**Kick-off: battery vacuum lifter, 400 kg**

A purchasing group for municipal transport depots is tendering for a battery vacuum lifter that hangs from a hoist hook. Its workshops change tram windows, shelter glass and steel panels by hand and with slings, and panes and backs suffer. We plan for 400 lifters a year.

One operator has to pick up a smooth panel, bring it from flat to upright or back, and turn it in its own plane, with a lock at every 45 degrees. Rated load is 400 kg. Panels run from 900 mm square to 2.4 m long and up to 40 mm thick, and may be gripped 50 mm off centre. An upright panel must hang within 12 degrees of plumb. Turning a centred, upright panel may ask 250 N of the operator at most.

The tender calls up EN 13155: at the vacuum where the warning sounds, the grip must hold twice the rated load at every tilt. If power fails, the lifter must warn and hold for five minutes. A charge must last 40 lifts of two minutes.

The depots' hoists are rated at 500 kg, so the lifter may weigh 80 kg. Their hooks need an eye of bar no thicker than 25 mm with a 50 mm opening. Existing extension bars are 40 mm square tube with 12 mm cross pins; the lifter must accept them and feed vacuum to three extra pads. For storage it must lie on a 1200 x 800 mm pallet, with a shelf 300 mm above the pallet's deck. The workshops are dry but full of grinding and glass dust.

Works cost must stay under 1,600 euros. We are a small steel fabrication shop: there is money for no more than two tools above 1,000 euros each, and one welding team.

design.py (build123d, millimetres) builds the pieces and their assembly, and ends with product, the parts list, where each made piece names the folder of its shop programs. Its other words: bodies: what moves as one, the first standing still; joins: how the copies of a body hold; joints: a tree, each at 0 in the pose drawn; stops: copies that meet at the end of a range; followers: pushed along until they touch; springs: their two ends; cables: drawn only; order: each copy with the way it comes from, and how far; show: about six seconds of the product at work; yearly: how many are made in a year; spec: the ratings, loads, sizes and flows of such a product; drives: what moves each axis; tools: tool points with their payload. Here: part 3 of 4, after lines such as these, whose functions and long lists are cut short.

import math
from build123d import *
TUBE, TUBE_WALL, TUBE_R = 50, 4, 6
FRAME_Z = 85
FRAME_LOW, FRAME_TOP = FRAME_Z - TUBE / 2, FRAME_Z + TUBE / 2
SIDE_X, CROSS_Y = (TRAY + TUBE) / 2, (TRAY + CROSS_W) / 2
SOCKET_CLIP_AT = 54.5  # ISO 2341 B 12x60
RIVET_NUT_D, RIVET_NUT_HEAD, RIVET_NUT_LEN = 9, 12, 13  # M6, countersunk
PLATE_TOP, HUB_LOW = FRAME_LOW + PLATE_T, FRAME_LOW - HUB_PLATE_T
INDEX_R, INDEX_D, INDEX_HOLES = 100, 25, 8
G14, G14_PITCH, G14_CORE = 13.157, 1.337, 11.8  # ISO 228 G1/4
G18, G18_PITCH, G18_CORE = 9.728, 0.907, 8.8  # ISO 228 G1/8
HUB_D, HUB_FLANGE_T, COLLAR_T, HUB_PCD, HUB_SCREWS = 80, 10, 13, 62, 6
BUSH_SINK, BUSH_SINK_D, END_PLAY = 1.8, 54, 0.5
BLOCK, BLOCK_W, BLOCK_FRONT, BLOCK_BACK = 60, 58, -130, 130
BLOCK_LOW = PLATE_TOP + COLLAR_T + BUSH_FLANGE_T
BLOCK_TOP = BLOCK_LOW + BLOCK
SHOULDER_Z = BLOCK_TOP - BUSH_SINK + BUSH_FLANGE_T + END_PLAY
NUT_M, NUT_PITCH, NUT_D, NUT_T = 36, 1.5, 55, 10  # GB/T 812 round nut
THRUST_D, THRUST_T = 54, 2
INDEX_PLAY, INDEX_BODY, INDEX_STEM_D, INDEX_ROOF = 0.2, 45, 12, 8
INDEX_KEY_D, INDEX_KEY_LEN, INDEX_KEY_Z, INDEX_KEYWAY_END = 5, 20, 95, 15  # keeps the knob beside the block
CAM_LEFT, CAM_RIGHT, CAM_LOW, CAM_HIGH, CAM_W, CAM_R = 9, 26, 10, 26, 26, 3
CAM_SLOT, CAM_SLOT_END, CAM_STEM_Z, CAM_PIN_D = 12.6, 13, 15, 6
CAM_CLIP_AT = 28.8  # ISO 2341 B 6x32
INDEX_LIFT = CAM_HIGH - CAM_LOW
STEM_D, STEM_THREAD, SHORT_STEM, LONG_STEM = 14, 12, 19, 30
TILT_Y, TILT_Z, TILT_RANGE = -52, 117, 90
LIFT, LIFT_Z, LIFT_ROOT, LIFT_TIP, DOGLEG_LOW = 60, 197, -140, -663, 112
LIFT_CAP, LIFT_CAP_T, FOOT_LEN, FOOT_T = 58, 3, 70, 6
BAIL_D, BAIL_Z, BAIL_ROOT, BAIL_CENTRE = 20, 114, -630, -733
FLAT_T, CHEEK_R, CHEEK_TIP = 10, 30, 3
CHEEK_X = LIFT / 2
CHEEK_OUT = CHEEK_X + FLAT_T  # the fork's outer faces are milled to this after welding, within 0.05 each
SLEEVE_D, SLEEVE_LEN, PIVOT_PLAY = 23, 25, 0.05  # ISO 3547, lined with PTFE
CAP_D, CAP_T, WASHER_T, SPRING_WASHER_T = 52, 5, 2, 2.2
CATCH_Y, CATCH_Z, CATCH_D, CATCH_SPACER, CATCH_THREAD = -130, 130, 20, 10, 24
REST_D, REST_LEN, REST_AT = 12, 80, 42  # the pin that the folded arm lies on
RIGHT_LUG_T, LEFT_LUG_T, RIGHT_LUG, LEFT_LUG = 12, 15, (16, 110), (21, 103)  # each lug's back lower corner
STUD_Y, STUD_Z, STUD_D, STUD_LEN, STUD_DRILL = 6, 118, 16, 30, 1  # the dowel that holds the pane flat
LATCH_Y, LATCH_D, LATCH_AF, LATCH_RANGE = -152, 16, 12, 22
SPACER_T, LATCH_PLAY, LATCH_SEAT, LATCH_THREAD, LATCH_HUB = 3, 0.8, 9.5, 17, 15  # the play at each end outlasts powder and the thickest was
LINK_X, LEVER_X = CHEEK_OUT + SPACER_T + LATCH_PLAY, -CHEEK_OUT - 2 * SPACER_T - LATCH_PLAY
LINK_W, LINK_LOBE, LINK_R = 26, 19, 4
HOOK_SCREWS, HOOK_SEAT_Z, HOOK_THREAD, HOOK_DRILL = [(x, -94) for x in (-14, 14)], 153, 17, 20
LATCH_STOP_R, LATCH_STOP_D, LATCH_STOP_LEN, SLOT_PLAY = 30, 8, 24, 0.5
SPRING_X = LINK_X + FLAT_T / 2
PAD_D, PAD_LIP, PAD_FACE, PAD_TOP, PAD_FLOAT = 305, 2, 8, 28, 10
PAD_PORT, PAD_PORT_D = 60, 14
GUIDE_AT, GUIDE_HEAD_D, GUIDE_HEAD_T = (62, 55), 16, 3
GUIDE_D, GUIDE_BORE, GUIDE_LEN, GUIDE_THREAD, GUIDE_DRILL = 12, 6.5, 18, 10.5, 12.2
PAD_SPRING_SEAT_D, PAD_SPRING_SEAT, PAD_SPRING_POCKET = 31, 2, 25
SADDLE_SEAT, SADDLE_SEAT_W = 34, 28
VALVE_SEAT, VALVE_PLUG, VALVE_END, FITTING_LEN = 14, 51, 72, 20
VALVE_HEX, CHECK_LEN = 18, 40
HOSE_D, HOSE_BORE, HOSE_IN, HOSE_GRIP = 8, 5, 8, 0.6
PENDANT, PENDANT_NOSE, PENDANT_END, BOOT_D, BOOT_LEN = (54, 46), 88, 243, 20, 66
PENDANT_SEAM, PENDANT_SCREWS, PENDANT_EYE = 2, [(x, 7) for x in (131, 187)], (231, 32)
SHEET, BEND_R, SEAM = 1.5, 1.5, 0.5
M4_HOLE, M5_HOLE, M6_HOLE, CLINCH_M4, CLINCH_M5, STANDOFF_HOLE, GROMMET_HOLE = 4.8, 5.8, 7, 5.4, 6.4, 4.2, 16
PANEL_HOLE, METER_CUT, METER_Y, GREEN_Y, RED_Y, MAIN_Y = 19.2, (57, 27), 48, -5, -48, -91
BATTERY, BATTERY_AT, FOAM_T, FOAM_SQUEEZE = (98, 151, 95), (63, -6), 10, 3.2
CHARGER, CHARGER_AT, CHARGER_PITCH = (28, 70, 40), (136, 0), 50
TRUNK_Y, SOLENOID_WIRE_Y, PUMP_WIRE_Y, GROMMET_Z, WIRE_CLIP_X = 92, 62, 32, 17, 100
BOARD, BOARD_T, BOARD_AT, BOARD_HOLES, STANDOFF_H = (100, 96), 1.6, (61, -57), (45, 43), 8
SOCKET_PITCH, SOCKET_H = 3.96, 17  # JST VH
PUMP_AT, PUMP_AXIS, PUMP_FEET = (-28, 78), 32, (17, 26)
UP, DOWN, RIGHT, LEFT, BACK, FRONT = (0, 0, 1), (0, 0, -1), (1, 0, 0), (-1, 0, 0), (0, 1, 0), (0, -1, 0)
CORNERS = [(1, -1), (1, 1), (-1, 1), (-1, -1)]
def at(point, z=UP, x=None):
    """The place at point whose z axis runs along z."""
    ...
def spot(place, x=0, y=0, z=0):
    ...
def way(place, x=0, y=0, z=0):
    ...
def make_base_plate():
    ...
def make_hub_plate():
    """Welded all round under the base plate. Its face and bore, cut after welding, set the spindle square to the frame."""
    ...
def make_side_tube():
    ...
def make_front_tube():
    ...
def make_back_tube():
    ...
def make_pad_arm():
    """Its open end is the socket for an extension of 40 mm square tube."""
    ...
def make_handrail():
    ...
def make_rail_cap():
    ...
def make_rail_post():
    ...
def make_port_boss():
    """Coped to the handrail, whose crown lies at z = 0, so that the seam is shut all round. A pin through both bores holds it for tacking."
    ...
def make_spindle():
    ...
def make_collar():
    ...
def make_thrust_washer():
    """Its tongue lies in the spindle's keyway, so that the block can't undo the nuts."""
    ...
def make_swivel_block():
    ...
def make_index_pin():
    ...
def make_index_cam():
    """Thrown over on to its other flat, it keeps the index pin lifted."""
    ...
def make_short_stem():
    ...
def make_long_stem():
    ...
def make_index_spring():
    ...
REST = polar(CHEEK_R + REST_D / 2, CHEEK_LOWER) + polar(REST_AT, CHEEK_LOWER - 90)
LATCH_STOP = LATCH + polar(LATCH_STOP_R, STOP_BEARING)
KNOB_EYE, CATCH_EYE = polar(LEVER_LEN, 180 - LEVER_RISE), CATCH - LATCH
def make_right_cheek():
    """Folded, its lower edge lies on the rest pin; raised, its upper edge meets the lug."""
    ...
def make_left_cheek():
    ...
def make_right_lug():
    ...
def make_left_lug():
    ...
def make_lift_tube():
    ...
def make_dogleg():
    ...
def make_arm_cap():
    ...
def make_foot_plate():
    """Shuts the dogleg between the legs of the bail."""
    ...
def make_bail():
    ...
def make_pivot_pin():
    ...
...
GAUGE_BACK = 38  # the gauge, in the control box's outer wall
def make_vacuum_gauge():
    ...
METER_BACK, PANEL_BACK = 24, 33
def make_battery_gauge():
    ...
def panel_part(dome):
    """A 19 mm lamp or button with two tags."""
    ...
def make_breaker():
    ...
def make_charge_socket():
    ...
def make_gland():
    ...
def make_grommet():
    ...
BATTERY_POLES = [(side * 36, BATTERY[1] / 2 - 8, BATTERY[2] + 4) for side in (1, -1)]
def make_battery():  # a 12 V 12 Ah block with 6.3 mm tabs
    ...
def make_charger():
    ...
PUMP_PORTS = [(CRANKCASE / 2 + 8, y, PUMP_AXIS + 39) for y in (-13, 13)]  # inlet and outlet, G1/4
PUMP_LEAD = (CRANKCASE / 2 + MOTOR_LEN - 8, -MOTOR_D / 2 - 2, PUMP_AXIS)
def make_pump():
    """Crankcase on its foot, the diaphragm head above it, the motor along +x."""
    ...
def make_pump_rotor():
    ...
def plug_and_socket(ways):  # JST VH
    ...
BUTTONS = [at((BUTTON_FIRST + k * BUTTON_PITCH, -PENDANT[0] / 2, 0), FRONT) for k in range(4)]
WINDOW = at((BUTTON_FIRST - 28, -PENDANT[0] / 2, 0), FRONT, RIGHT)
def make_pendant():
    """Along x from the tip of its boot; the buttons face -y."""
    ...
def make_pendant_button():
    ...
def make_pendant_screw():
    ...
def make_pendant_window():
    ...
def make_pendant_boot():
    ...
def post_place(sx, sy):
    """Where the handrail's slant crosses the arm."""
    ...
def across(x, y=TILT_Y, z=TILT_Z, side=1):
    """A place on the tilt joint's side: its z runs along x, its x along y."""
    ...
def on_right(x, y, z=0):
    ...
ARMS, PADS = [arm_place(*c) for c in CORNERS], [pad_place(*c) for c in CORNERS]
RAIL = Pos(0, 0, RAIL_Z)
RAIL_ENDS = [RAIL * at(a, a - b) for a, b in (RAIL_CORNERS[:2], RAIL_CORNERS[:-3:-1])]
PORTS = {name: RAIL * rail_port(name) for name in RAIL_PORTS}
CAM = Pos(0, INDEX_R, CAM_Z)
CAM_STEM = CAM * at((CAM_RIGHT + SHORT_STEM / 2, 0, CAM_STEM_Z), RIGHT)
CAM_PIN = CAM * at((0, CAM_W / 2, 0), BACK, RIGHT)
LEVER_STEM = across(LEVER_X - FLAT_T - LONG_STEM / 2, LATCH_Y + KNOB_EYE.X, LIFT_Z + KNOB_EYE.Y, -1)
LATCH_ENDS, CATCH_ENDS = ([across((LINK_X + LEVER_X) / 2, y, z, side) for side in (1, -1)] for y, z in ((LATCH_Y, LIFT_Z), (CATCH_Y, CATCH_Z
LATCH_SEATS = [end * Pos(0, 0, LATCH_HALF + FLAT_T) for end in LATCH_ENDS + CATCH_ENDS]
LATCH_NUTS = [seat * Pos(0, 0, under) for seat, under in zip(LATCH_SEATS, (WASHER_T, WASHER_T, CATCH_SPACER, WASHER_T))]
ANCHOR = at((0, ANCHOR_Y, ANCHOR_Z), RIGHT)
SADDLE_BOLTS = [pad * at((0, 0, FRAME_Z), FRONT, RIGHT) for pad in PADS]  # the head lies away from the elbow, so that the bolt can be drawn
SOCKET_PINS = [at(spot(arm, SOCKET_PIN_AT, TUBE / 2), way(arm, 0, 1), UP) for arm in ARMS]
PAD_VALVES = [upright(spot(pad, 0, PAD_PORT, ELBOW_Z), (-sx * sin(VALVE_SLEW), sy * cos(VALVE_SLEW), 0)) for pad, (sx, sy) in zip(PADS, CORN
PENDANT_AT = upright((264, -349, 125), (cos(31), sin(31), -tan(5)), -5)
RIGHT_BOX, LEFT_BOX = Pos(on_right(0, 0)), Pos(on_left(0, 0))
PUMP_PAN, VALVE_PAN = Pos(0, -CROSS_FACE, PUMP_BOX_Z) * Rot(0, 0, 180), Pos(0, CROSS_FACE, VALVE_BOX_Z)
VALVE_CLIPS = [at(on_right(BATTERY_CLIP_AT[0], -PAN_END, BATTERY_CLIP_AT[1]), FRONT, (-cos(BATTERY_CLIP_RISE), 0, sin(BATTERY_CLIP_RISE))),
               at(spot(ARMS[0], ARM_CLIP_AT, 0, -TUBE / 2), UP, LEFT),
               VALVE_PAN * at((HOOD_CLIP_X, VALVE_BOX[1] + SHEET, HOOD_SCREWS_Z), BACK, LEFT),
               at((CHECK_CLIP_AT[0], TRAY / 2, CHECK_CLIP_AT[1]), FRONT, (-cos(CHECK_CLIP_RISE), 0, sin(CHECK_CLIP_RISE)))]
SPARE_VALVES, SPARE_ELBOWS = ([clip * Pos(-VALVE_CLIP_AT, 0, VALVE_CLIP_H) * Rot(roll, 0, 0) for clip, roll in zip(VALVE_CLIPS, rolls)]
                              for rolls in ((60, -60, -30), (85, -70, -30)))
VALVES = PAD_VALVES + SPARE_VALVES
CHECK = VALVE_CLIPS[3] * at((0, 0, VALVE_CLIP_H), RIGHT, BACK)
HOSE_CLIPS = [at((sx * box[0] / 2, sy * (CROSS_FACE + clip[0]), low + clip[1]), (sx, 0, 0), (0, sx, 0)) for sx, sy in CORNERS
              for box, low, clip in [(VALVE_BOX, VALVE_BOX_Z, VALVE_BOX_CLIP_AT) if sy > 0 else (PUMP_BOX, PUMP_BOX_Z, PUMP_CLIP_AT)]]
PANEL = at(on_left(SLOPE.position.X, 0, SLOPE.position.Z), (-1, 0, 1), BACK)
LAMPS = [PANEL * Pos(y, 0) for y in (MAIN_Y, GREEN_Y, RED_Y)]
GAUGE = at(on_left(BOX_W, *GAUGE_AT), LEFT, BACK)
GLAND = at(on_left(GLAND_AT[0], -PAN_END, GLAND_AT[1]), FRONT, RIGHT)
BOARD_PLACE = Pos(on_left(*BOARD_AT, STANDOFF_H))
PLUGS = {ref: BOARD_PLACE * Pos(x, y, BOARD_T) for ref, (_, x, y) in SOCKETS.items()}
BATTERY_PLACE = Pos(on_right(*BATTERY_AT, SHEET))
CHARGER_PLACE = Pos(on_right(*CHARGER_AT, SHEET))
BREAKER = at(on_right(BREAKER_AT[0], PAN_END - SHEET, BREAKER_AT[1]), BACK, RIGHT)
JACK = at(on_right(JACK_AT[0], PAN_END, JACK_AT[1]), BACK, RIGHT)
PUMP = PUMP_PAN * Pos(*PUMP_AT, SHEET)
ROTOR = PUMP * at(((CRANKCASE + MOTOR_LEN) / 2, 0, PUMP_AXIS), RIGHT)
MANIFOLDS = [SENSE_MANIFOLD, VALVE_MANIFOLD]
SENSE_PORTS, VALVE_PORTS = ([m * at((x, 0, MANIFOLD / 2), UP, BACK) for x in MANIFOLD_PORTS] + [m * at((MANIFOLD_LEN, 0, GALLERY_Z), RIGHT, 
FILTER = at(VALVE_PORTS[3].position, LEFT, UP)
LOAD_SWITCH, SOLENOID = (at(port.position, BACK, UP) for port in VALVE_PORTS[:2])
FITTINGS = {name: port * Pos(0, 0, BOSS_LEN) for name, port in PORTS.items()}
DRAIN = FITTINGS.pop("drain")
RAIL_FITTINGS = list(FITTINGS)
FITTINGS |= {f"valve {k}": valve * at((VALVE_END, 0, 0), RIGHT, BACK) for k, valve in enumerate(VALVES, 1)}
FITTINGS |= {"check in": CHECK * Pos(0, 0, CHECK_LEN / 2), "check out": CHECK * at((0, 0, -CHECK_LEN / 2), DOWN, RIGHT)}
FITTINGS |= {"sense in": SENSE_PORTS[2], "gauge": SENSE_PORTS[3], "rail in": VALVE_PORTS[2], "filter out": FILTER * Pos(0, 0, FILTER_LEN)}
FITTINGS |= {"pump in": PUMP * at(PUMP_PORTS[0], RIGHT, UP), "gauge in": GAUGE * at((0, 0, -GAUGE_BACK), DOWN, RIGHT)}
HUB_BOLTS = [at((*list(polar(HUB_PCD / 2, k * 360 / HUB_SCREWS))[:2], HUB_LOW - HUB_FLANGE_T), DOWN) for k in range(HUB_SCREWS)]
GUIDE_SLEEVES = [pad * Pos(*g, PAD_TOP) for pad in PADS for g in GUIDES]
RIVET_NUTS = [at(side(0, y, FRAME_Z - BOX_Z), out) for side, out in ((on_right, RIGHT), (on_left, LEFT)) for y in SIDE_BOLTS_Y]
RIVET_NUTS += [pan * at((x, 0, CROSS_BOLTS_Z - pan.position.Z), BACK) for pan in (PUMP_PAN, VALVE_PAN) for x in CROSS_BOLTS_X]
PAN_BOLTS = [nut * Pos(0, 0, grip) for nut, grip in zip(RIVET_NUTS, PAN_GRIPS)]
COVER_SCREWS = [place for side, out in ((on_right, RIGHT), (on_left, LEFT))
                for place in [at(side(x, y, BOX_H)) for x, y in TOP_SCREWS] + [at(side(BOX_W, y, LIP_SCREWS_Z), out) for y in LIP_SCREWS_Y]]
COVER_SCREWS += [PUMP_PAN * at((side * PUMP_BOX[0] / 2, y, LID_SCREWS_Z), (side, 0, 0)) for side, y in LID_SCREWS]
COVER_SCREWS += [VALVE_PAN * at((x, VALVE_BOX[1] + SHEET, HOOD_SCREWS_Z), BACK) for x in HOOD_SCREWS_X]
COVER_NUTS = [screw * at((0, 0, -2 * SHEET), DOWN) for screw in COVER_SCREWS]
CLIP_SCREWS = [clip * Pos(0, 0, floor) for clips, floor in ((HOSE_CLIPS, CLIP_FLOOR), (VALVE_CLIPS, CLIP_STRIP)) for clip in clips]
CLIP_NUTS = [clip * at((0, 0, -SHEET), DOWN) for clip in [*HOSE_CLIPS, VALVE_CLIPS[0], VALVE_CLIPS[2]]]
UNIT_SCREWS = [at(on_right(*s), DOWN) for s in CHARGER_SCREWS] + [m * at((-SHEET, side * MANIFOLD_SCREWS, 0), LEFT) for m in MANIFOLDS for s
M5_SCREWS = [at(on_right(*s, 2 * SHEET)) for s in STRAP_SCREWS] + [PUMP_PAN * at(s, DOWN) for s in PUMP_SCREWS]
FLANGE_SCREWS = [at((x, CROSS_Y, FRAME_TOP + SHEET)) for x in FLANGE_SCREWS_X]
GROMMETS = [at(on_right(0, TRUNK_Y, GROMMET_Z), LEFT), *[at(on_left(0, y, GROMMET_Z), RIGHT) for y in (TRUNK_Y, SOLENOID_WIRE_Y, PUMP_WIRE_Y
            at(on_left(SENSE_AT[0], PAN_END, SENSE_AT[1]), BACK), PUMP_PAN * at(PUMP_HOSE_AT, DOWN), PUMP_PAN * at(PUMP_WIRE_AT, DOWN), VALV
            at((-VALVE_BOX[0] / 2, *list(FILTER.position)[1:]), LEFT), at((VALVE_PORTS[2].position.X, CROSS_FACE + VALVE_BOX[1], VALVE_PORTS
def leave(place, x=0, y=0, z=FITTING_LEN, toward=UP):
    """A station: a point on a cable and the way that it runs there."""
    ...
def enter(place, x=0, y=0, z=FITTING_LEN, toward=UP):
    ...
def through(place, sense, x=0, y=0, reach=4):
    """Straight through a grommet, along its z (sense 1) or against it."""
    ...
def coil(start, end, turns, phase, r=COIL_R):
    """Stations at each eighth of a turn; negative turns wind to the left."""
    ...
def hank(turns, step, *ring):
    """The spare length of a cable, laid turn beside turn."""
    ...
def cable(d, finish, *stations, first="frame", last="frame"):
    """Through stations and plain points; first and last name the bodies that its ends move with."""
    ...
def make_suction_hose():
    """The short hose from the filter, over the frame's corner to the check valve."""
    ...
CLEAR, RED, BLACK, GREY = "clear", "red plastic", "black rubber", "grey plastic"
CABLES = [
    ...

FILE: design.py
    # breaker to main switch, 1.5 mm2
    cable(3, RED, leave(BREAKER, -8, 0, -34, DOWN), (278, 83, 60), *through(GROMMETS[0], 1, 0, 2), *through(GROMMETS[1], -1, 0, 2), (-240, 54, 65),
          *coil((-284, -52, 68), (-295, -80, 92), 1, 312, 15), enter(LAMPS[0], 2, 0, -PANEL_BACK, DOWN)),
    # main switch to board, 1.5 mm2
    cable(3, RED, leave(LAMPS[0], -2, 0, -PANEL_BACK, DOWN), *coil((-262, -73, 114), (-240, -51, 94), 1, 151, 15), enter(PLUGS["J1"], 0, -2, SOCKET_H)),
    # battery minus to board, 1.5 mm2
    cable(3, BLACK, leave(BATTERY_PLACE, *BATTERY_POLES[1], BACK), (229, 101, 94), *through(GROMMETS[0], 1, 0, -2), *through(GROMMETS[1], -1, 0, -2), (-230, 49, 80),
          enter(PLUGS["J1"], 0, 2, SOCKET_H)),
    cable(4, GREY, leave(JACK, 0, 0, -13, DOWN), (308, 86, 65), enter(CHARGER_PLACE, 8, CHARGER[1] / 2, 28, BACK)),  # charge socket to charger
    cable(2, RED, leave(CHARGER_PLACE, -8, CHARGER[1] / 2, 28, BACK), enter(BREAKER, -8, 2, -34, DOWN)),  # charger plus
    # charger minus
    cable(2, BLACK, leave(CHARGER_PLACE, -8, CHARGER[1] / 2, 16, BACK), (300, 81, 64), (245, 82, 114), enter(BATTERY_PLACE, *(Vector(BATTERY_POLES[1]) + (2, 0, 0)), BACK)),
    # pump, 2 x 1.0 mm2
    cable(5, GREY, leave(PLUGS["J2"], 0, 0, SOCKET_H), (-220, 2, 78), *through(GROMMETS[3], 1), (-103, -44, 45), (-74, -150, 27), *through(GROMMETS[6], -1),
          enter(PUMP, *PUMP_LEAD, FRONT)),
    # release valve and load switch, 2 x 0.5 mm2 each
    *[cable(4, GREY, leave(PLUGS["J3"], 0, 4 * side, SOCKET_H), (-238, 20, 68 - side * 3), *through(GROMMETS[2], 1, -side * 2.2), (-94, 115, 37 - side * 2.5),
            (-12, 216, 30 - side * 2.5), *through(GROMMETS[7], -1, side * 2.2), end)
      for side, end in ((-1, enter(SOLENOID, -19, 0, 30, LEFT)), (1, enter(LOAD_SWITCH, *LOAD_TERMINAL, LEFT)))],
    cable(4, GREY, leave(PLUGS["J5"], 0, -6, SOCKET_H), (-240, 62, 97), enter(SENSE_PORTS[0], *SWITCH_TERMINAL, RIGHT)),  # pump switch, 2 x 0.5 mm2
    cable(4, GREY, leave(PLUGS["J5"], 0, 4, SOCKET_H), (-252, 26, 100), enter(SENSE_PORTS[1], *SWITCH_TERMINAL, RIGHT)),  # alarm switch, 3 x 0.5 mm2
    # battery gauge, 2 x 0.25 mm2
    cable(3, GREY, leave(PLUGS["J6"], 0, 10, SOCKET_H), *coil((-274, -11, 98), (-285, 18, 118), 1, 95, 15), enter(PANEL, METER_Y, 0, -METER_BACK, DOWN)),
    # green lamp, 2 x 0.25 mm2
    cable(3.5, GREY, leave(PLUGS["J6"], 0, -2, SOCKET_H), *coil((-280, -34, 89), (-295, -10, 102), 1, 81, 15), enter(LAMPS[1], 0, 0, -PANEL_BACK, DOWN)),
    # alarm lamp, 2 x 0.25 mm2
    cable(3.5, GREY, leave(PLUGS["J6"], 0, -10, SOCKET_H), *coil((-281, -56, 108), (-291, -50, 118), 1, 62, 15), enter(LAMPS[2], 0, 0, -PANEL_BACK, DOWN)),
    # pendant, 6 x 0.5 mm2
    cable(8, BLACK, leave(PLUGS["J4"], 0, 0, SOCKET_H), *coil((-217, -53, 102), (-231, -53, 102), 0.75, 170),
          *through(GLAND * Pos(0, 0, 9), 1, reach=17), (-232, -209, 112),
          *coil(spot(post_place(-1, -1), z=5), spot(post_place(-1, -1), z=14), -1, 207, 36), (-193, -371, 74),
          *hank(3, (0, -9, 0), (-130, -385, 6), (-53, -398, 31), (-113, -406, 84), (-196, -381, 83), (-273, -362, 116), (-341, -362, 121), (-399, -371, 66),
                (-351, -376, 12), (-249, -356, 35)),
          (-132, -409, 20), (-43, -386, 30), (41, -382, 51), (127, -382, 94), enter(PENDANT_AT, 0, 0, 0, LEFT), last="pendant"),
]

if __name__ == "__main__":
    side_tube, pad_arm, rail_cap, rail_post, port_boss = make_side_tube(), make_pad_arm(), make_rail_cap(), make_rail_post(), make_port_boss()
    spindle_bush, round_nut, ball_knob, manifold = make_spindle_bush(), make_round_nut(), make_ball_knob(), make_manifold()
    pad, pad_plate, saddle, pad_spring, guide_sleeve = make_pad(), make_pad_plate(), make_saddle(), make_pad_spring(), make_guide_sleeve()
    elbow, ball_valve, valve_handle, hose_fitting = make_elbow(), make_ball_valve(), make_valve_handle(), make_hose_fitting()
    port_cap, grommet, vacuum_switch, button = make_port_cap(), make_grommet(), make_vacuum_switch(), make_pendant_button()
    hub_screw, pan_bolt, saddle_bolt = socket_screw(8, 40, 13, 6), socket_screw(6, 16, 10, 5), hex_bolt(10, 90, 16, 6.4)
    guide_screw, cover_screw, rivet_nut, wire_clip = socket_screw(6, 30, 10, 5), pan_screw(4, 6, 8, 3.1), make_rivet_nut(), make_wire_clip()
    lock_nut, m10_washer, latch_spacer, anchor_nut = hex_nut(10, 16, 8.4, 3), washer(10.5, 20, WASHER_T), washer(17, 30, SPACER_T), hex_nut(6, 10, 5.2)
    m3_screw, m4_screw, m5_screw = pan_screw(3, 6, 5.6, 2.4), pan_screw(4, 8, 8, 3.1), pan_screw(5, 8, 9.5, 3.7)
    m4_clinch, m5_clinch, standoff, panel_nut = clinch_nut(4, CLINCH_M4, 7.9), clinch_nut(5, CLINCH_M5, 8.7), washer(3, STANDOFF_HOLE, STANDOFF_H), hex_nut(19, 22, 3)
    socket_pin, socket_clip, hook_screw = clevis_pin(12, 60, 20, 4, SOCKET_CLIP_AT, 3.2), r_clip(12, 2.5), socket_screw(10, 25, 16, 8)
    pivot_sleeve, pad_screen, pendant_screw = make_pivot_sleeve(), make_pad_screen(), make_pendant_screw()
    valve_clip, hose_clip = make_valve_clip(), make_hose_clip()
    assembly = Compound(children=[
        Pos(0, 0, FRAME_LOW) * make_base_plate(),  # Base plate-1
        Pos(0, 0, HUB_LOW) * make_hub_plate(),  # Hub plate-1
        *[Rot(0, 0, turn) * Pos(SIDE_X, 0, FRAME_Z) * side_tube for turn in (0, 180)],  # Side tube
        Rot(0, 0, 180) * Pos(0, CROSS_Y, FRAME_Z) * make_front_tube(),  # Front tube-1
        Pos(0, CROSS_Y, FRAME_Z) * make_back_tube(),  # Back tube-1
        *[place * pad_arm for place in ARMS],  # Pad arm
        *[post_place(*c) * rail_post for c in CORNERS],  # Rail post
        RAIL * make_handrail(),  # Handrail-1
        *[place * rail_cap for place in RAIL_ENDS],  # Rail cap
        *[place * port_boss for place in PORTS.values()],  # Port boss
        Pos(0, 0, HUB_LOW) * Rot(0, 0, 120) * make_spindle(),  # Spindle-1
        Pos(0, 0, PLATE_TOP) * make_collar(),  # Collar-1
        *[place * hub_screw for place in HUB_BOLTS],  # Hub screw
        Pos(0, 0, SHOULDER_Z) * Rot(0, 0, 120) * make_thrust_washer(),  # Thrust washer-1
        *[Pos(0, 0, SHOULDER_Z + THRUST_T + k * NUT_T) * Rot(0, 0, -35) * round_nut for k in (0, 1)],  # Round nut
        Pos(0, 0, BLOCK_LOW) * make_swivel_block(),  # Swivel block-1
        across(BLOCK_W / 2) * make_right_lug(),  # Right lug-1
        across(-BLOCK_W / 2 - LEFT_LUG_T) * make_left_lug(),  # Left lug-1
        *[place * spindle_bush for place in (Pos(0, 0, BLOCK_LOW), at((0, 0, BLOCK_TOP - BUSH_SINK), DOWN))],  # Spindle bush
        *[across(side * (BLOCK_W / 2 - SLEEVE_LEN), side=side) * pivot_sleeve for side in (1, -1)],  # Pivot sleeve

        across(-REST_LEN / 2, TILT_Y + REST.X, TILT_Z + REST.Y) * dowel(REST_D, REST_LEN),  # Rest pin-1
        across(0) * make_tilt_hook(),  # Tilt hook-1
        *[Pos(*screw, HOOK_SEAT_Z) * hook_screw for screw in HOOK_SCREWS],  # Hook screw
        across(-BLOCK_W / 2, STUD_Y, STUD_Z, -1) * dowel(STUD_D, STUD_LEN),  # Catch stud-1
        Pos(0, INDEX_R, FRAME_LOW) * make_index_pin(),  # Index pin-1
        at((0, BLOCK_BACK, INDEX_KEY_Z), FRONT) * dowel(INDEX_KEY_D, INDEX_KEY_LEN),  # Index key-1
        Pos(0, INDEX_R, FRAME_LOW + INDEX_BODY) * make_index_spring(),  # Index spring-1
        CAM * make_index_cam(),  # Index cam-1
        CAM_PIN * clevis_pin(CAM_PIN_D, 32, 10, 2, CAM_CLIP_AT, 1.6),  # Cam pin-1
        CAM_PIN * Pos(0, 0, -CAM_CLIP_AT) * Rot(180, 0, 0) * r_clip(CAM_PIN_D, 1.2),  # Cam clip-1
        CAM_STEM * make_short_stem(),  # Short stem-1
        LEVER_STEM * make_long_stem(),  # Long stem-1
        *[stem * Pos(0, 0, length / 2) * ball_knob for stem, length in ((CAM_STEM, SHORT_STEM), (LEVER_STEM, LONG_STEM))],  # Ball knob
        Pos(0, LIFT_ROOT, LIFT_Z) * make_lift_tube(),  # Lift tube-1
        Pos(0, LIFT_TIP, DOGLEG_LOW) * make_dogleg(),  # Dogleg-1
        at((0, LIFT_ROOT, LIFT_Z), BACK, RIGHT) * make_arm_cap(),  # Arm cap-1
        Pos(0, LIFT_TIP, DOGLEG_LOW - FOOT_T) * make_foot_plate(),  # Foot plate-1
        Pos(0, BAIL_CENTRE, BAIL_Z) * make_bail(),  # Bail-1
        across(CHEEK_X) * make_right_cheek(),  # Right cheek-1
        across(-CHEEK_OUT) * make_left_cheek(),  # Left cheek-1
        across(-CHEEK_OUT) * make_pivot_pin(),  # Pivot pin-1
        across(CHEEK_OUT) * make_pivot_cap(),  # Pivot cap-1
        across(CHEEK_OUT + CAP_T + WASHER_T) * make_spring_washer(),  # Spring washer-1
        across(CHEEK_OUT + CAP_T + WASHER_T + SPRING_WASHER_T) * socket_screw(10, 25, 16, 8),  # Pivot screw-1
        across(-CHEEK_X, TILT_Y + LATCH_STOP.X, TILT_Z + LATCH_STOP.Y, -1) * dowel(LATCH_STOP_D, LATCH_STOP_LEN),  # Latch stop-1
        LATCH_ENDS[0] * make_latch_shaft(),  # Latch shaft-1
        *[across(x, LATCH_Y, LIFT_Z) * latch_spacer for x in (LINK_X - SPACER_T, LEVER_X + SPACER_T, LEVER_X)],  # Latch spacer
        across(LINK_X, LATCH_Y, LIFT_Z) * make_latch_link(),  # Latch link-1
        across(LEVER_X - FLAT_T, LATCH_Y, LIFT_Z) * make_tilt_lever(),  # Tilt lever-1
        CATCH_ENDS[0] * make_catch_pin(),  # Catch pin-1
        LATCH_SEATS[2] * washer(10.5, 18, CATCH_SPACER),  # Catch spacer-1
        *[place * m10_washer for place in [across(CHEEK_OUT + CAP_T), *LATCH_SEATS[:2], LATCH_SEATS[3]]],  # Washer
        *[bolt * at((0, 0, side * SADDLE_SEAT), (0, 0, side)) * m10_washer for side in (1, -1) for bolt in SADDLE_BOLTS],  # Washer
        *[place * lock_nut for place in LATCH_NUTS],  # Lock nut
        *[bolt * at((0, 0, -SADDLE_SEAT - WASHER_T), DOWN, RIGHT) * lock_nut for bolt in SADDLE_BOLTS],  # Lock nut
        Pos(SPRING_TO) * Pos(0, 0, 6) * socket_screw(5, 25, 8.5, 4),  # Spring post-1
        Pos(SPRING_X, LATCH_Y, LIFT_Z + LINK_LOBE) * hex_nut(5, 8, 4.7),  # Post nut-1
        ANCHOR * Pos(0, 0, SPRING_X + 6) * hex_bolt(6, 30, 10, 4),  # Spring anchor-1
        *[ANCHOR * Pos(0, 0, x) * anchor_nut for x in (LIFT / 2, SPRING_X - 11)],  # Anchor nut
        at(SPRING_FROM, SPRING_TO - SPRING_FROM) * Pos(0, 0, 3) * make_latch_spring(),  # Latch spring-1
        *[place * pad for place in PADS],  # Pad
        *[place * Pos(0, 0, PAD_TOP) * pad_plate for place in PADS],  # Pad plate
        *[place * at((0, PAD_PORT, PAD_PLATE_Z), DOWN) * pad_screen for place in PADS],  # Pad screen
        *[place * Pos(0, 0, PAD_TOP - PAD_SPRING_SEAT) * pad_spring for place in PADS],  # Pad spring
        *[place * Pos(0, 0, PAD_TOP) * saddle for place in PADS],  # Saddle
        *[place * guide_sleeve for place in GUIDE_SLEEVES],  # Guide sleeve
        *[place * Pos(0, 0, GUIDE_LEN + GUIDE_HEAD_T) * guide_screw for place in GUIDE_SLEEVES],  # Guide screw
        *[bolt * Pos(0, 0, SADDLE_SEAT + WASHER_T) * saddle_bolt for bolt in SADDLE_BOLTS],  # Saddle bolt
        *[place * socket_pin for place in SOCKET_PINS],  # Socket pin
        *[place * Pos(0, 0, -SOCKET_CLIP_AT) * socket_clip for place in SOCKET_PINS],  # Socket clip
        *[place * elbow for place in PAD_VALVES + SPARE_ELBOWS],  # Elbow
        *[place * Pos(0, 0, -ELBOW_TAIL) * port_cap for place in SPARE_ELBOWS],  # Port cap
        *[place * ball_valve for place in VALVES],  # Ball valve
        *[place * Pos(VALVE_PLUG, 0) * valve_handle for place in VALVES],  # Valve handle
        *[place * hose_fitting for place in FITTINGS.values()],  # Hose fitting
        CHECK * make_check_valve(),  # Check valve-1
        Pos(FITTINGS["filter out"].position) * make_suction_hose(),  # Suction hose-1
        RIGHT_BOX * make_battery_pan(),  # Battery pan-1
        RIGHT_BOX * make_battery_cover(),  # Battery cover-1
        LEFT_BOX * make_control_pan(),  # Control pan-1
        LEFT_BOX * make_control_cover(),  # Control cover-1
        PUMP_PAN * make_pump_pan(),  # Pump pan-1
        PUMP_PAN * make_pump_lid(),  # Pump lid-1
        VALVE_PAN * make_valve_pan(),  # Valve pan-1
        VALVE_PAN * make_valve_hood(),  # Valve hood-1
        *[place * rivet_nut for place in RIVET_NUTS],  # Rivet nut
        *[place * pan_bolt for place in PAN_BOLTS],  # Pan bolt
        *[place * cover_screw for place in COVER_SCREWS + FLANGE_SCREWS],  # Cover screw
        *[place * m4_screw for place in UNIT_SCREWS],  # M4 screw
        *[place * m4_clinch for place in COVER_NUTS + CLIP_NUTS],  # M4 clinch nut
        *[place * hose_clip for place in HOSE_CLIPS],  # Hose clip
        *[place * valve_clip for place in VALVE_CLIPS],  # Valve clip
        *[place * cover_screw for place in CLIP_SCREWS],  # Clip screw
        *[place * m5_screw for place in M5_SCREWS],  # M5 screw
        *[at(on_right(*s), DOWN) * m5_clinch for s in STRAP_SCREWS],  # M5 clinch nut
        *[place * grommet for place in GROMMETS],  # Grommet
        *[Pos(side * WIRE_CLIP_X, TRUNK_Y, FRAME_LOW) * wire_clip for side in (1, -1)],  # Wire clip
        BATTERY_PLACE * make_battery(),  # Battery-1
        BATTERY_PLACE * Pos(0, 0, BATTERY[2] - FOAM_SQUEEZE) * make_battery_pad(),  # Battery pad-1
        BATTERY_PLACE * make_battery_strap(),  # Battery strap-1
        CHARGER_PLACE * make_charger(),  # Charger-1
        BREAKER * make_breaker(),  # Breaker-1
        BREAKER * Pos(0, 0, SHEET) * hex_nut(12, 18, 6),  # Breaker nut-1
        JACK * make_charge_socket(),  # Charge socket-1
        JACK * at((0, 0, -SHEET), DOWN) * hex_nut(8, 13, 4),  # Socket nut-1
        PUMP * make_pump(),  # Pump-1
        ROTOR * make_pump_rotor(),  # Pump rotor-1
        *[place * manifold for place in MANIFOLDS],  # Manifold
        *[place * vacuum_switch for place in SENSE_PORTS[:2]],  # Vacuum switch
        LOAD_SWITCH * make_load_switch(),  # Load switch-1
        DRAIN * make_blank_plug(),  # Blank plug-1
        SOLENOID * make_solenoid_valve(),  # Release valve-1
        FILTER * make_filter(),  # Filter-1
        GAUGE * make_vacuum_gauge(),  # Vacuum gauge-1
        PANEL * Pos(METER_Y, 0) * make_battery_gauge(),  # Battery gauge-1
        LAMPS[0] * panel_part(3),  # Main switch-1
        LAMPS[1] * panel_part(2),  # Green lamp-1
        LAMPS[2] * panel_part(2),  # Alarm lamp-1
        *[place * at((0, 0, -SHEET), DOWN) * panel_nut for place in LAMPS],  # Panel nut
        *[BOARD_PLACE * Pos(*post, -STANDOFF_H) * standoff for post in BOARD_POSTS],  # Standoff
        BOARD_PLACE * make_relay_board(),  # Relay board-1
        *[BOARD_PLACE * Pos(*post, BOARD_T) * m3_screw for post in BOARD_POSTS],  # M3 screw
        PLUGS["J1"] * plug_and_socket(2),  # Two-way connector-1
        PLUGS["J2"] * plug_and_socket(3),  # Three-way connector-1
        PLUGS["J3"] * plug_and_socket(4),  # Four-way connector-1
        PLUGS["J5"] * plug_and_socket(5),  # Five-way connector-1
        PLUGS["J4"] * plug_and_socket(6),  # Six-way connector-1
        PLUGS["J6"] * plug_and_socket(7),  # Seven-way connector-1
        GLAND * make_gland(),  # Gland-1
        GLAND * at((0, 0, -SHEET), DOWN, RIGHT) * hex_nut(16, 24, 8),  # Gland nut-1
        PENDANT_AT * make_pendant(),  # Pendant-1
        PENDANT_AT * at((0, 0, 0), RIGHT) * make_pendant_boot(),  # Pendant boot-1
        PENDANT_AT * WINDOW * make_pendant_window(),  # Pendant window-1
        *[PENDANT_AT * Pos(*screw, PENDANT[1] / 2 - 2) * pendant_screw for screw in PENDANT_SCREWS],  # Pendant screw
        PENDANT_AT * BUTTONS[0] * button,  # Grip button-1
        *[PENDANT_AT * place * button for place in BUTTONS[1:]],  # Pendant button
    ])

# ================================================================ the product
YELLOW, ZINC, NICKEL = "#f9a410 paint", "zinc steel", "chrome"
S355, S235, DC01, CRMO = "structural steel S355", "mild steel S235", "steel DC01", "alloy steel 42CrMo4"
MADE = {
    (S355, YELLOW): ["Base plate", "Hub plate", "Side tube", "Front tube", "Back tube", "Pad arm", "Lift tube", "Dogleg", "Arm cap", "Foot plate", "Bail",
                     "Right cheek", "Left cheek"],
    (S235, YELLOW): ["Handrail", "Rail cap", "Rail post", "Port boss"],
    (DC01, YELLOW): ["Battery pan", "Battery cover", "Control pan", "Control cover", "Pump pan", "Pump lid", "Valve pan", "Valve hood", "Battery strap"],
    (S355, ZINC): ["Swivel block", "Right lug", "Left lug", "Collar", "Pivot cap", "Latch link"],
    (CRMO, ZINC): ["Index pin", "Pivot pin", "Catch pin", "Latch shaft", "Tilt hook"],
    (CRMO, "steel"): ["Spindle"],
    ("steel C45", "blackened steel"): ["Thrust washer"],
    ("steel C45", ZINC): ["Index cam"],
    ("wear steel 450 HB", ZINC): ["Tilt lever"],
    ("free-cutting steel 11SMnPb30", ZINC): ["Short stem", "Long stem", "Guide sleeve"],
    ("stainless steel 304", "stainless steel"): ["Index spring", "Latch spring", "Pad spring"],
    ("rubber EPDM", "#e9edf1 rubber"): ["Pad"],
    ("aluminium 6061-T6", "aluminium"): ["Pad plate", "Manifold"],
    ("aluminium A356", "aluminium"): ["Saddle"],
    ("foam", "black foam"): ["Battery pad"],
    ("FR4", "green plastic"): ["Relay board"],
}
STANDARD = {
    "Hub screw": "ISO4762 M8x40", "Hook screw": "ISO4762 M10x25", "Pivot screw": "ISO4762 M10x25", "Guide screw": "ISO4762 M6x30", "Latch spacer": "ISO7089 M16",
    "Washer": "ISO7089 M10", "Lock nut": "ISO7040 M10", "Spring post": "ISO4762 M5x25", "Post nut": "ISO4032 M5", "Spring anchor": "ISO4017 M6x30",
    "Anchor nut": "ISO4032 M6", "Saddle bolt": "ISO4017 M10x90", "Pan bolt": "ISO4762 M6x16", "M3 screw": "ISO7045 M3x6", "M4 screw": "ISO7045 M4x8",
    "M5 screw": "ISO7045 M5x8", "M4 clinch nut": "CLINCH M4", "M5 clinch nut": "CLINCH M5", "Standoff": "STANDOFF M3x8", "Breaker nut": "ISO4035 M12x1",
    "Charge socket": "JACK 5.5x2.1", "Socket nut": "ISO4035 M8x1", "Gland": "GLAND M16", "Gland nut": "ISO4035 M16x1.5", "Cover screw": "ISO7045 M4x6",
    "Clip screw": "ISO7045 M4x6",
}


def thread(male, d, pitch, start, end):
    """start and end: points, or heights on the z axis."""
    start, end = ([0, 0, v] if isinstance(v, (int, float)) else list(v) for v in (start, end))
    return {"male": male, "d": d, "pitch": pitch, "from": start, "to": end}


def unit(name, material, finish, grams, *threads, **more):
    return {"bought": name, "material": material, "finish": finish, "grams": grams, **({"threads": list(threads)} if threads else {}), **more}


def stem_threads(length):
    return [thread(True, 10, 1.5, end * (length / 2 + 3), end * (length / 2 + STEM_THREAD)) for end in (1, -1)]


STEM_G14, PANEL_THREAD = thread(True, G14, G14_PITCH, 0, -8), thread(True, 19, 1, 0, -16)
VALVE_NAME, PUMP_NAME = "mini ball valve G1/4, male and female", "diaphragm vacuum pump 12 V 48 W, 32 L/min, -85 kPa, brushed motor"
PENDANT_NAME = "pendant control station with four push buttons, 12 V 5 A, IP65"
CONNECTOR = {ways: f"{word}-way connector" for ways, word in enumerate(("Two", "Three", "Four", "Five", "Six", "Seven"), 2)}
PIECES = {name: {"folder": name.lower().replace(" ", "_"), "material": material, "finish": finish} for (material, finish), names in MADE.items() for name in names}
PIECES |= {name: {"bought": size, "finish": "black plastic" if name in ("Gland", "Charge socket") else ZINC} for name, size in STANDARD.items()}
PIECES |= {
    "Round nut": unit("slotted round nut GB/T 812 M36x1.5", "steel", "blackened steel", 95, thread(False, NUT_M, NUT_PITCH, 0, NUT_T)),
    "Ball knob": unit("ball knob DIN 319 40 M10", "bakelite", "#f2231e plastic", 42, thread(False, 10, 1.5, 0, 15)),
    "Cam pin": unit("clevis pin ISO 2341 B 6x32", "steel", ZINC, 8),
    "Cam clip": unit("R-clip, wire 1.2, for a 6 mm pin", "spring steel", ZINC, 0.4, flexible=True),
    "Socket pin": unit("clevis pin ISO 2341 B 12x60", "steel", ZINC, 62),
    "Socket clip": unit("R-clip, wire 2.5, for a 12 mm pin", "spring steel", ZINC, 4, flexible=True),
    "Spindle bush": unit("flanged dry-running bush ISO 3547 40x44x26, steel lined with PTFE", "steel", "steel", 62),
    "Pivot sleeve": unit("dry-running bush ISO 3547 20x23x25, steel lined with PTFE", "steel", "steel", 19),
    "Catch stud": unit("dowel pin ISO 8734 C1 16x30, hardened and ground", "stainless steel 420", "stainless steel", 47),
    "Rest pin": unit("dowel pin ISO 8734 C1 12x80, hardened and ground", "stainless steel 420", "stainless steel", 70),
    "Catch spacer": unit("distance sleeve 10.5x18x10", "steel", ZINC, 13),
    "Spring washer": unit("spring washer DIN 127 B 10", "spring steel", ZINC, 2.5),
    "Latch stop": unit("grooved pin ISO 8740 8x24", "steel", ZINC, 9),
    "Index key": unit("grooved pin ISO 8740 5x20", "steel", ZINC, 3),
    "Rivet nut": unit("countersunk blind rivet nut M6, grip 3.5 to 5", "steel", ZINC, 4, thread(False, 6, 1, -TUBE_WALL - 1.5, -RIVET_NUT_LEN), set=True),
    "Wire clip": unit("self-adhesive cable clip, 9 mm", "PA6", "black plastic", 1),
    "Valve clip": unit("spring tool clip, 19 to 22 mm, for an M4 screw", "spring steel", ZINC, 3, flexible=True),
    "Hose clip": unit("snap-in hose clip, 8 mm, for an M4 screw", "PA6", "#c9c9cf plastic", 1),
    "Elbow": unit("elbow G1/8 male to G1/4 female", "PA6-GF30", "#ee2a1c plastic", 11, thread(True, G18, G18_PITCH, -ELBOW_TAIL, -ELBOW_TAIL - 8),
                  thread(False, G14, G14_PITCH, (VALVE_SEAT, 0, 0), (VALVE_SEAT - 10, 0, 0))),
    "Port cap": unit("screw cap G1/8", "PA6", "#ee2a1c plastic", 1, thread(False, G18, G18_PITCH, 0, -9.5)),
    "Ball valve": unit(VALVE_NAME, "brass", NICKEL, 75, thread(True, G14, G14_PITCH, (VALVE_SEAT, 0, 0), (VALVE_SEAT - 8, 0, 0)),
                       thread(False, G14, G14_PITCH, (VALVE_END, 0, 0), (VALVE_END - 9.5, 0, 0))),
    "Valve handle": unit(VALVE_NAME, "PA6-GF30", "black plastic", 12),
    "Hose fitting": unit("compression fitting with ferrule, G1/4 to 8x5 hose", "brass", NICKEL, 20, STEM_G14),
    "Suction hose": unit("PU hose 8x5", "TPU", CLEAR, 7, tube=HOSE_D),
    "Blank plug": unit("blanking plug G1/4", "brass", NICKEL, 18, STEM_G14),
    "Pad screen": unit("screw-in screen G1/8, stainless gauze 0.2 mm", "brass", "brass", 4, thread(True, G18, G18_PITCH, 0, -5)),
    "Check valve": unit("check valve G1/4", "brass", NICKEL, 55, *[thread(False, G14, G14_PITCH, end * CHECK_LEN / 2, end * (CHECK_LEN / 2 - 9.5)) for end in (1, -1)]),
    "Filter": unit("in-line vacuum filter G1/4 with bowl", "brass", "brass", 140, STEM_G14, thread(False, G14, G14_PITCH, FILTER_LEN, FILTER_LEN - 9.5)),
    "Release valve": unit("solenoid valve 2/2, normally shut, G1/4, 12 V 5 W, 100 % duty", "brass", "black plastic", 130, STEM_G14),
    "Vacuum switch": unit("adjustable vacuum switch G1/4, changeover, differential 6 kPa, 12 V 5 A", "brass", "#3a3a3c plastic", 120, STEM_G14),
    "Load switch": unit("vacuum switch G1/4, makes at -10 kPa, 12 V 0.5 A", "brass", "#3a3a3c plastic", 55, STEM_G14),
    "Vacuum gauge": unit("vacuum gauge 50 mm, -100 to 0 kPa, G1/4 female, snap-in panel case", "ABS", "white plastic", 85,
                         thread(False, G14, G14_PITCH, -GAUGE_BACK, 9.5 - GAUGE_BACK)),
    "Battery gauge": unit("battery gauge 12 V 0.2 W, snap-in panel meter", "ABS", "white plastic", 25),
    "Main switch": unit("latching push switch 19 mm, 12 V 15 A", "stainless steel", NICKEL, 30, PANEL_THREAD),
    "Green lamp": unit("green LED lamp 19 mm, 12 V 0.25 W", "stainless steel", "#9fb8a4 plastic", 22, PANEL_THREAD),
    "Alarm lamp": unit("red LED lamp with buzzer 19 mm, 12 V 0.5 W", "stainless steel", "#c08a84 plastic", 24, PANEL_THREAD),
    "Panel nut": unit("panel nut M19x1", "brass", NICKEL, 4, thread(False, 19, 1, 0, 3)),
    "Breaker": unit("thermal circuit breaker 12 V 10 A, resettable fuse", "bakelite", "black plastic", 22, thread(True, 12, 1, 0, 10)),
    "Grommet": unit("rubber grommet 16 x 11", "rubber", "black rubber", 1),
    "Battery": unit("sealed lead-acid battery 12 V 12 Ah", "ABS", "#26282b plastic", 3600),
    "Charger": unit("lead-acid charge module, 15 V in, 13.8 V 1 A out, fused", "aluminium", "aluminium", 110,
                    *[thread(False, 4, 0.7, (0, end * CHARGER_PITCH / 2, 0), (0, end * CHARGER_PITCH / 2, 8)) for end in (1, -1)]),
    "Pump": unit(PUMP_NAME, "aluminium", "#55585c paint", 850, *[thread(False, G14, G14_PITCH, port, Vector(port) - (9.5, 0, 0)) for port in PUMP_PORTS],
                 *[thread(False, 5, 0.8, *[(sx * PUMP_FEET[0], sy * PUMP_FEET[1], z) for z in (0, 7.5)]) for sx, sy in CORNERS]),
    "Pump rotor": unit(PUMP_NAME, "steel", "copper", 300),
    **{piece: unit(f"keyed connector JST VH, {ways} ways, 10 A", "PA6", "white plastic", ways) for ways, piece in CONNECTOR.items()},
    "Pendant": unit(PENDANT_NAME, "ABS", "#ff6a3c plastic", 210),
    "Pendant boot": unit(PENDANT_NAME, "rubber", "black rubber", 22),
    "Pendant window": unit(PENDANT_NAME, "PC", "#9a9a9e plastic", 1),
    "Pendant screw": unit(PENDANT_NAME, "steel", NICKEL, 0.5),
    "Grip button": unit(PENDANT_NAME, "ABS", "#6f9a62 plastic", 3),
    "Pendant button": unit(PENDANT_NAME, "ABS", "#c9c9cf plastic", 3),
}
PIECES["Short stem"]["threads"], PIECES["Long stem"]["threads"] = stem_threads(SHORT_STEM), stem_threads(LONG_STEM)
PIECES["Index cam"]["threads"] = [thread(False, 10, 1.5, (CAM_RIGHT, 0, CAM_STEM_Z), (CAM_SLOT_END, 0, CAM_STEM_Z))]
PIECES["Tilt lever"]["threads"] = [thread(False, 10, 1.5, (KNOB_EYE.X, KNOB_EYE.Y, 0), (KNOB_EYE.X, KNOB_EYE.Y, FLAT_T))]


def named(piece, *numbers):
    return [f"{piece}-{k}" for k in numbers]


def ones(*pieces):
    return [f"{piece}-1" for piece in pieces]


def span(piece, first, last):
    return named(piece, *range(first, last + 1))


def xyz(v):
    return [round(c, 4) for c in v]


def put(copies, side=None, travel=40):
    """Copies that come in along one straight line; side may be a place, whose z is then meant."""
    step = {"put": [copies] if isinstance(copies, str) else copies}
    return step if side is None else step | {"from": xyz(way(side, 0, 0, 1) if isinstance(side, Location) else side), "travel": travel}


def each(piece, places, first=1, travel=20):
    return [put(f"{piece}-{k}", place, travel) for k, place in enumerate(places, first)]


def group(name, *steps):
    return {"group": name, "steps": list(steps)}


def fitting(name):
    return f"Hose fitting-{list(FITTINGS).index(name) + 1}"


def fit(*names):
    return [put(fitting(name), FITTINGS[name], 12) for name in names]


def clip_steps(kind, k, nut=None):
    """A clip with its screw; in sheet, the clinch nut of that number among the clips' goes in first."""
    clip, screw = (HOSE_CLIPS[k - 1], k) if kind == "Hose" else (VALVE_CLIPS[k - 1], len(HOSE_CLIPS) + k)
    nuts = [put(f"M4 clinch nut-{len(COVER_NUTS) + nut}", CLIP_NUTS[nut - 1], 4)] if nut else []
    return [*nuts, put(f"{kind} clip-{k}", clip, 10), put(f"Clip screw-{screw}", clip, 35)]


def valve_steps(k):
    along = way(VALVES[k - 1], 1)
    return [put([f"Ball valve-{k}", f"Valve handle-{k}"], along, 12), *fit(f"valve {k}")]


def guides(part, k):
    return span(f"Guide {part}", 4 * k - 3, 4 * k)


def hinge(name, on, moves, point, axis, **more):
    return {"name": name, "type": "hinge", "on": on, "moves": moves, "at": xyz(point), "axis": xyz(axis), **more}


FOUR = range(1, 5)
PAD_BODIES = {f"pad {k}": [*[f"{piece}-{k}" for piece in ("Pad", "Pad plate", "Pad screen", "Elbow", "Ball valve")], fitting(f"valve {k}"),
                           *guides("sleeve", k), *guides("screw", k)] for k in FOUR}
ON_FRAME = {
    1: ["Base plate", "Hub plate", "Front tube", "Back tube", "Handrail", "Spindle", "Collar", "Thrust washer", "Battery pan", "Battery cover", "Control pan",
        "Control cover", "Pump pan", "Pump lid", "Valve pan", "Valve hood", "Battery", "Battery pad", "Battery strap", "Charger", "Breaker", "Breaker nut",
        "Charge socket", "Socket nut", "Pump", "Blank plug", "Release valve", "Filter", "Vacuum gauge", "Battery gauge", "Main switch", "Green lamp", "Alarm lamp",
        "Relay board", *CONNECTOR.values(), "Load switch", "Gland", "Gland nut", "Check valve", "Suction hose"],
    2: ["Side tube", "Rail cap", "Round nut", "M5 clinch nut", "Manifold", "Vacuum switch", "Wire clip"],
    3: ["Panel nut", "Port cap"], 4: ["Pad arm", "Rail post", "Saddle", "Pad spring", "Saddle bolt", "Valve clip", "Hose clip"],
    6: ["Hub screw", "M4 screw", "M5 screw", "Standoff", "M3 screw"], 8: ["Clip screw"],
    10: ["Port boss", "Rivet nut", "Pan bolt", "Grommet"], 22: ["Cover screw"], 26: ["M4 clinch nut"],
}
# The pads stay on the load; the crane draws the frame up off them until the heads of the guide sleeves bear.
BODIES = {
    **PAD_BODIES,
    "frame": [*[copy for count, pieces in ON_FRAME.items() for piece in pieces for copy in span(piece, 1, count)], *span("Washer", 5, 12), *span("Lock nut", 5, 8),
              *span("Elbow", 5, 7), *span("Ball valve", 5, 7),
              *map(fitting, [*RAIL_FITTINGS, "valve 5", "valve 6", "valve 7", "sense in", "gauge", "rail in", "filter out", "check in", "check out", "pump in", "gauge in"])],
    "block": [*ones("Swivel block", "Right lug", "Left lug", "Tilt hook", "Rest pin", "Catch stud", "Index spring", "Index key"),
              *named("Spindle bush", 1, 2), *named("Pivot sleeve", 1, 2), *named("Hook screw", 1, 2)],
    "index pin": ones("Index pin", "Cam pin", "Cam clip"),
    "index cam": ones("Index cam", "Short stem", "Ball knob"),
    "lift arm": [*ones("Lift tube", "Dogleg", "Bail", "Right cheek", "Left cheek", "Pivot pin", "Pivot cap", "Pivot screw", "Washer", "Spring washer", "Latch stop",
                       "Spring anchor", "Latch spring", "Arm cap", "Foot plate"), *named("Anchor nut", 1, 2)],
    "latch": [*ones("Latch shaft", "Latch link", "Tilt lever", "Catch pin", "Catch spacer", "Long stem", "Spring post", "Post nut"), *span("Latch spacer", 1, 3),
              *span("Washer", 2, 4), *span("Lock nut", 1, 4), "Ball knob-2"],
    **{f"valve handle {k}": [f"Valve handle-{k}"] for k in range(1, len(VALVES) + 1)},
    "pump rotor": ["Pump rotor-1"],
    **{f"socket pin {k}": [f"Socket pin-{k}", f"Socket clip-{k}"] for k in FOUR},
    "pendant": [*ones("Pendant", "Pendant boot", "Pendant window", "Grip button"), *span("Pendant button", 1, 3), *named("Pendant screw", 1, 2)],
}

# MAG welds: fillets with a 4 mm leg, and butt welds at the mitres; the handrail's seams are TIG-welded all round, and tight.
WELDS = [("Base plate-1", tube) for tube in ("Side tube-1", "Side tube-2", "Front tube-1", "Back tube-1")] + [("Hub plate-1", "Base plate-1")]
WELDS += [(side, cross) for side in named("Side tube", 1, 2) for cross in ones("Front tube", "Back tube")]
WELDS += [pair for k in FOUR for pair in ((f"Pad arm-{k}", f"Side tube-{(k + 1) // 2}"), (f"Rail post-{k}", f"Pad arm-{k}"), ("Handrail-1", f"Rail post-{k}"))]
WELDS += [(copy, "Handrail-1") for copy in named("Rail cap", 1, 2) + span("Port boss", 1, len(PORTS))]
WELDS += [(lug, "Swivel block-1") for lug in ones("Right lug", "Left lug")]
WELDS += [(copy, "Lift tube-1") for copy in ones("Dogleg", "Arm cap", "Right cheek", "Left cheek")] + [("Foot plate-1", "Dogleg-1"), ("Bail-1", "Dogleg-1")]
CLINCHED = ["Battery pan-1"] * 7 + ["Control pan-1"] * 7 + ["Pump lid-1"] * 4 + ["Valve pan-1"] * 2
CLINCHED += ones("Pump pan", "Valve pan", "Valve pan", "Pump pan", "Battery pan", "Valve hood")
PRESSED = [(copy, "Swivel block-1") for copy in named("Spindle bush", 1, 2) + named("Pivot sleeve", 1, 2) + ones("Rest pin", "Index key")]
PRESSED += [("Latch stop-1", "Left cheek-1"), ("Catch stud-1", "Left lug-1")]
PRESSED += [(f"M4 clinch nut-{k}", sheet) for k, sheet in enumerate(CLINCHED, 1)] + [(nut, "Battery pan-1") for nut in named("M5 clinch nut", 1, 2)]
PRESSED += [(post, "Control pan-1") for post in span("Standoff", 1, len(BOARD_POSTS))]
CONNECTORS = ones(*CONNECTOR.values())
JOINS = [[*pair, "weld"] for pair in WELDS] + [[*pair, "press"] for pair in PRESSED]
JOINS += [[f"Pad-{k}", f"Pad plate-{k}", "overmould"] for k in FOUR]
JOINS += [[f"Socket clip-{k}", f"Socket pin-{k}", "clamp"] for k in FOUR] + [["Cam clip-1", "Cam pin-1", "clamp"]]
JOINS += [[f"Valve clip-{k}", valve, "clamp"] for k, valve in enumerate([*span("Ball valve", 5, 7), "Check valve-1"], 1)]
# The hose is gripped by the fitting's nut and ferrule, and can be undone
JOINS += [["Suction hose-1", fitting(end), "crimp"] for end in ("filter out", "check in")]
JOINS += [[gauge, "Control cover-1", "snap"] for gauge in ones("Vacuum gauge", "Battery gauge")]
# Only a connector's header is soldered; its plug, drawn in one with it, is latched and pulls off
JOINS += [[plug, "Relay board-1", "solder"] for plug in CONNECTORS] + [["Battery pad-1", "Battery strap-1", "glue"]]
JOINS += [[clip, "Base plate-1", "glue"] for clip in named("Wire clip", 1, 2)]
# A rivet nut is upset behind the wall by a setting tool
JOINS += [[f"Rivet nut-{k}", tube, "stake"] for k, tube in enumerate(["Side tube-1"] * 3 + ["Side tube-2"] * 3 + ["Front tube-1"] * 2 + ["Back tube-1"] * 2, 1)]
# The saddle bolts are shear pins: their lock nuts are run up only until the washers stop turning.

JOINTS = [
    {"name": "float 1", "type": "slide", "on": "pad 1", "moves": "frame", "at": xyz(spot(PADS[0], z=PAD_TOP)), "axis": UP, "range": [0, PAD_FLOAT], "holds_by": "load"},
    hinge("rotation", "frame", "block", (0, 0, BLOCK_LOW), UP, after={"index cam": 180}, holds_by=["Index pin-1", "Base plate-1"]),
    {"name": "index", "type": "slide", "on": "block", "moves": "index pin", "at": [0, INDEX_R, BLOCK_LOW], "axis": UP, "range": [0, INDEX_LIFT + 2]},
    hinge("index cam", "index pin", "index cam", CAM.position, FRONT, range=[-28, 180], holds_by=["Index cam-1", "Swivel block-1"]),
    # At 90 degrees the lever's tail holds the catch stud in the same way
    # Under load, undercut and friction lock both hooks: the pane is set down, or pushed against the stop, before the knob is lifted.
    hinge("tilt", "block", "lift arm", (0, TILT_Y, TILT_Z), LEFT, range=[0, TILT_RANGE], after={"latch": LATCH_RANGE}, holds_by=["Catch pin-1", "Tilt hook-1"]),
    hinge("latch", "lift arm", "latch", (0, LATCH_Y, LIFT_Z), LEFT, range=[0, LATCH_RANGE]),
    *[{"name": f"float {k}", "type": "slide", "on": "frame", "moves": f"pad {k}", "at": xyz(spot(pad, z=PAD_TOP)), "axis": DOWN, "range": [0, PAD_FLOAT],
       "holds_by": "load", "after": {"float 1": PAD_FLOAT}} for k, pad in enumerate(PADS[1:], 2)],
    *[hinge(f"valve {k}", f"pad {k}" if k in FOUR else "frame", f"valve handle {k}", spot(valve, VALVE_PLUG), way(valve, z=-1), range=[0, 90],
            holds_by=[f"Valve handle-{k}", f"Ball valve-{k}"]) for k, valve in enumerate(VALVES, 1)],
    *[hinge(f"socket pin {k}", "frame", f"socket pin {k}", pin.position, way(pin, z=1), slack=True) for k, pin in enumerate(SOCKET_PINS, 1)],
    # The pendant is free on its cable
    hinge("pendant", "frame", "pendant", PENDANT_AT.position, way(PENDANT_AT, 1), slack=True),
    hinge("pump", "frame", "pump rotor", ROTOR.position, way(ROTOR, z=1)),
]
STOPS = [
    {"joint": "tilt", "at": 0, "between": ["Right cheek-1", "Rest pin-1"]},
    {"joint": "tilt", "at": TILT_RANGE, "between": ["Right cheek-1", "Right lug-1"]},
    *[{"joint": "latch", "at": end, "between": ["Tilt lever-1", "Latch stop-1"]} for end in (0, LATCH_RANGE)],
    *[{"joint": f"float {k}", "at": end, "between": [copy, f"Saddle-{k}"]} for k in FOUR for end, copy in ((0, f"Pad plate-{k}"), (PAD_FLOAT, f"Guide sleeve-{4 * k}"))],
]
SPRINGS = [
    {"copy": "Index spring-1", "from": ["index pin", [0, INDEX_R, FRAME_LOW + INDEX_BODY]], "to": ["block", [0, INDEX_R, BLOCK_TOP - INDEX_ROOF]]},
    {"copy": "Latch spring-1", "from": ["lift arm", xyz(SPRING_FROM)], "to": ["latch", xyz(SPRING_TO)]},
    *[{"copy": f"Pad spring-{k}", "from": [f"pad {k}", xyz(spot(pad, z=PAD_TOP - PAD_SPRING_SEAT))], "to": ["frame", xyz(spot(pad, z=PAD_TOP + PAD_SPRING_POCKET))]}
      for k, pad in enumerate(PADS, 1)],
]

ORDER = [
    # The frame is welded, tried for leaks and coated.
    put("Base plate-1"), put("Hub plate-1", DOWN), put("Front tube-1", FRONT), put("Back tube-1", BACK), put("Side tube-1", RIGHT), put("Side tube-2", LEFT),
    *[put(f"Pad arm-{k}", way(arm, 1)) for k, arm in enumerate(ARMS, 1)],
    put(span("Rail post", 1, 4), UP),
    group("rail", put("Handrail-1"), *each("Rail cap", RAIL_ENDS), *each("Port boss", PORTS.values())), put("@rail", UP),
    *fit("pad 3"), put("Blank plug-1", DRAIN, 12), *each("Rivet nut", RIVET_NUTS), put(named("Wire clip", 1, 2), DOWN),
    *clip_steps("Valve", 2), *clip_steps("Valve", 4),
    put("Spindle-1", DOWN, 120), put("Collar-1", UP, 110), put(span("Hub screw", 1, HUB_SCREWS), DOWN),
]
for k, (pad, pin) in enumerate(zip(PADS, SOCKET_PINS), 1):
    head, port = way(pad, y=-1), way(pad, y=1)
    ORDER += [
        group(f"pad {k}", put(f"Pad plate-{k}"), put(f"Pad-{k}", DOWN), put(f"Pad screen-{k}", DOWN, 15), put(f"Pad spring-{k}", UP), put(f"Saddle-{k}", UP),
              put(guides("sleeve", k), UP), put(guides("screw", k), UP), put(f"Elbow-{k}", UP), *valve_steps(k)),
        put(f"@pad {k}", DOWN, 60),
        *[{"put": [copy], "path": [[0, 0, 28], xyz(port * 100)]} for copy in (f"Washer-{8 + k}", f"Lock nut-{4 + k}")],
        put(f"Washer-{4 + k}", head, 10), put(f"Saddle bolt-{k}", head, 95),
        put(f"Socket pin-{k}", pin, 65), put(f"Socket clip-{k}", DOWN),
    ]
ORDER += [
    # The handrail's other fittings would stand in the way of the saddles' nuts.
    *fit(*[name for name in RAIL_FITTINGS if name != "pad 3"]),

    group("battery box", put("Battery pan-1"), *each("M4 clinch nut", COVER_NUTS[:7], travel=5), put(named("M5 clinch nut", 1, 2), DOWN), put("Grommet-1", LEFT),
          put("Breaker-1", FRONT, 20), put("Breaker nut-1", BACK), put("Charge socket-1", BACK), put("Socket nut-1", FRONT, 20),
          put("Charger-1", UP, 50), put(named("M4 screw", 1, 2), DOWN), *clip_steps("Valve", 1, 5)),
    put("@battery box", RIGHT), put(span("Pan bolt", 1, 3), RIGHT, 18), put("Battery-1", RIGHT_BOX, 130),
    group("strap", put("Battery strap-1"), put("Battery pad-1", DOWN)), put("@strap", UP, 110), put(named("M5 screw", 1, 2), UP, 12),
    put("Battery cover-1", UP, 130), *each("Cover screw", COVER_SCREWS[:7]),

    group("control box", put("Control pan-1"), *each("M4 clinch nut", COVER_NUTS[7:14], 8, 5), put(span("Standoff", 1, 6), DOWN), *each("Grommet", GROMMETS[1:5], 2),
          put("Gland-1", FRONT), put("Gland nut-1", BACK, 15)),
    {"put": ["@control box"], "path": [[-5, 0, 0], [0, 0, 140]]}, put(span("Pan bolt", 4, 6), LEFT, 18),
    group("switches", put("Manifold-1"), *each("Vacuum switch", SENSE_PORTS[:2]), *fit("sense in", "gauge")), {"put": ["@switches"], "path": [[0, -25, 0], [0, 0, 130]]},
    put(named("M4 screw", 3, 4), BACK, 12),
    group("board", put("Relay board-1"), put(CONNECTORS, UP)), put("@board", UP, 130), put(span("M3 screw", 1, 6), UP, 10),
    group("panel", put("Control cover-1"), put("Vacuum gauge-1", GAUGE), put(ones("Battery gauge", "Main switch", "Green lamp", "Alarm lamp"), PANEL),
          put(span("Panel nut", 1, 3), way(PANEL, z=-1)), *fit("gauge in")),
    put("@panel", UP, 130), *each("Cover screw", COVER_SCREWS[7:14], 8, 12),

    group("pump box", put("Pump pan-1"), put(named("Grommet", 6, 7), DOWN), *clip_steps("Hose", 1, 1), *clip_steps("Hose", 4, 4)),
    put("@pump box", UP, 120), put(named("Pan bolt", 7, 8), FRONT, 18),
    group("pump", put(ones("Pump", "Pump rotor")), *fit("pump in")), put("@pump", UP, 110), put(span("M5 screw", 3, 6), DOWN, 12),
    group("lid", put("Pump lid-1"), *each("M4 clinch nut", COVER_NUTS[14:18], 15, 5)), put("@lid", UP), *each("Cover screw", COVER_SCREWS[14:18], 15, 12),
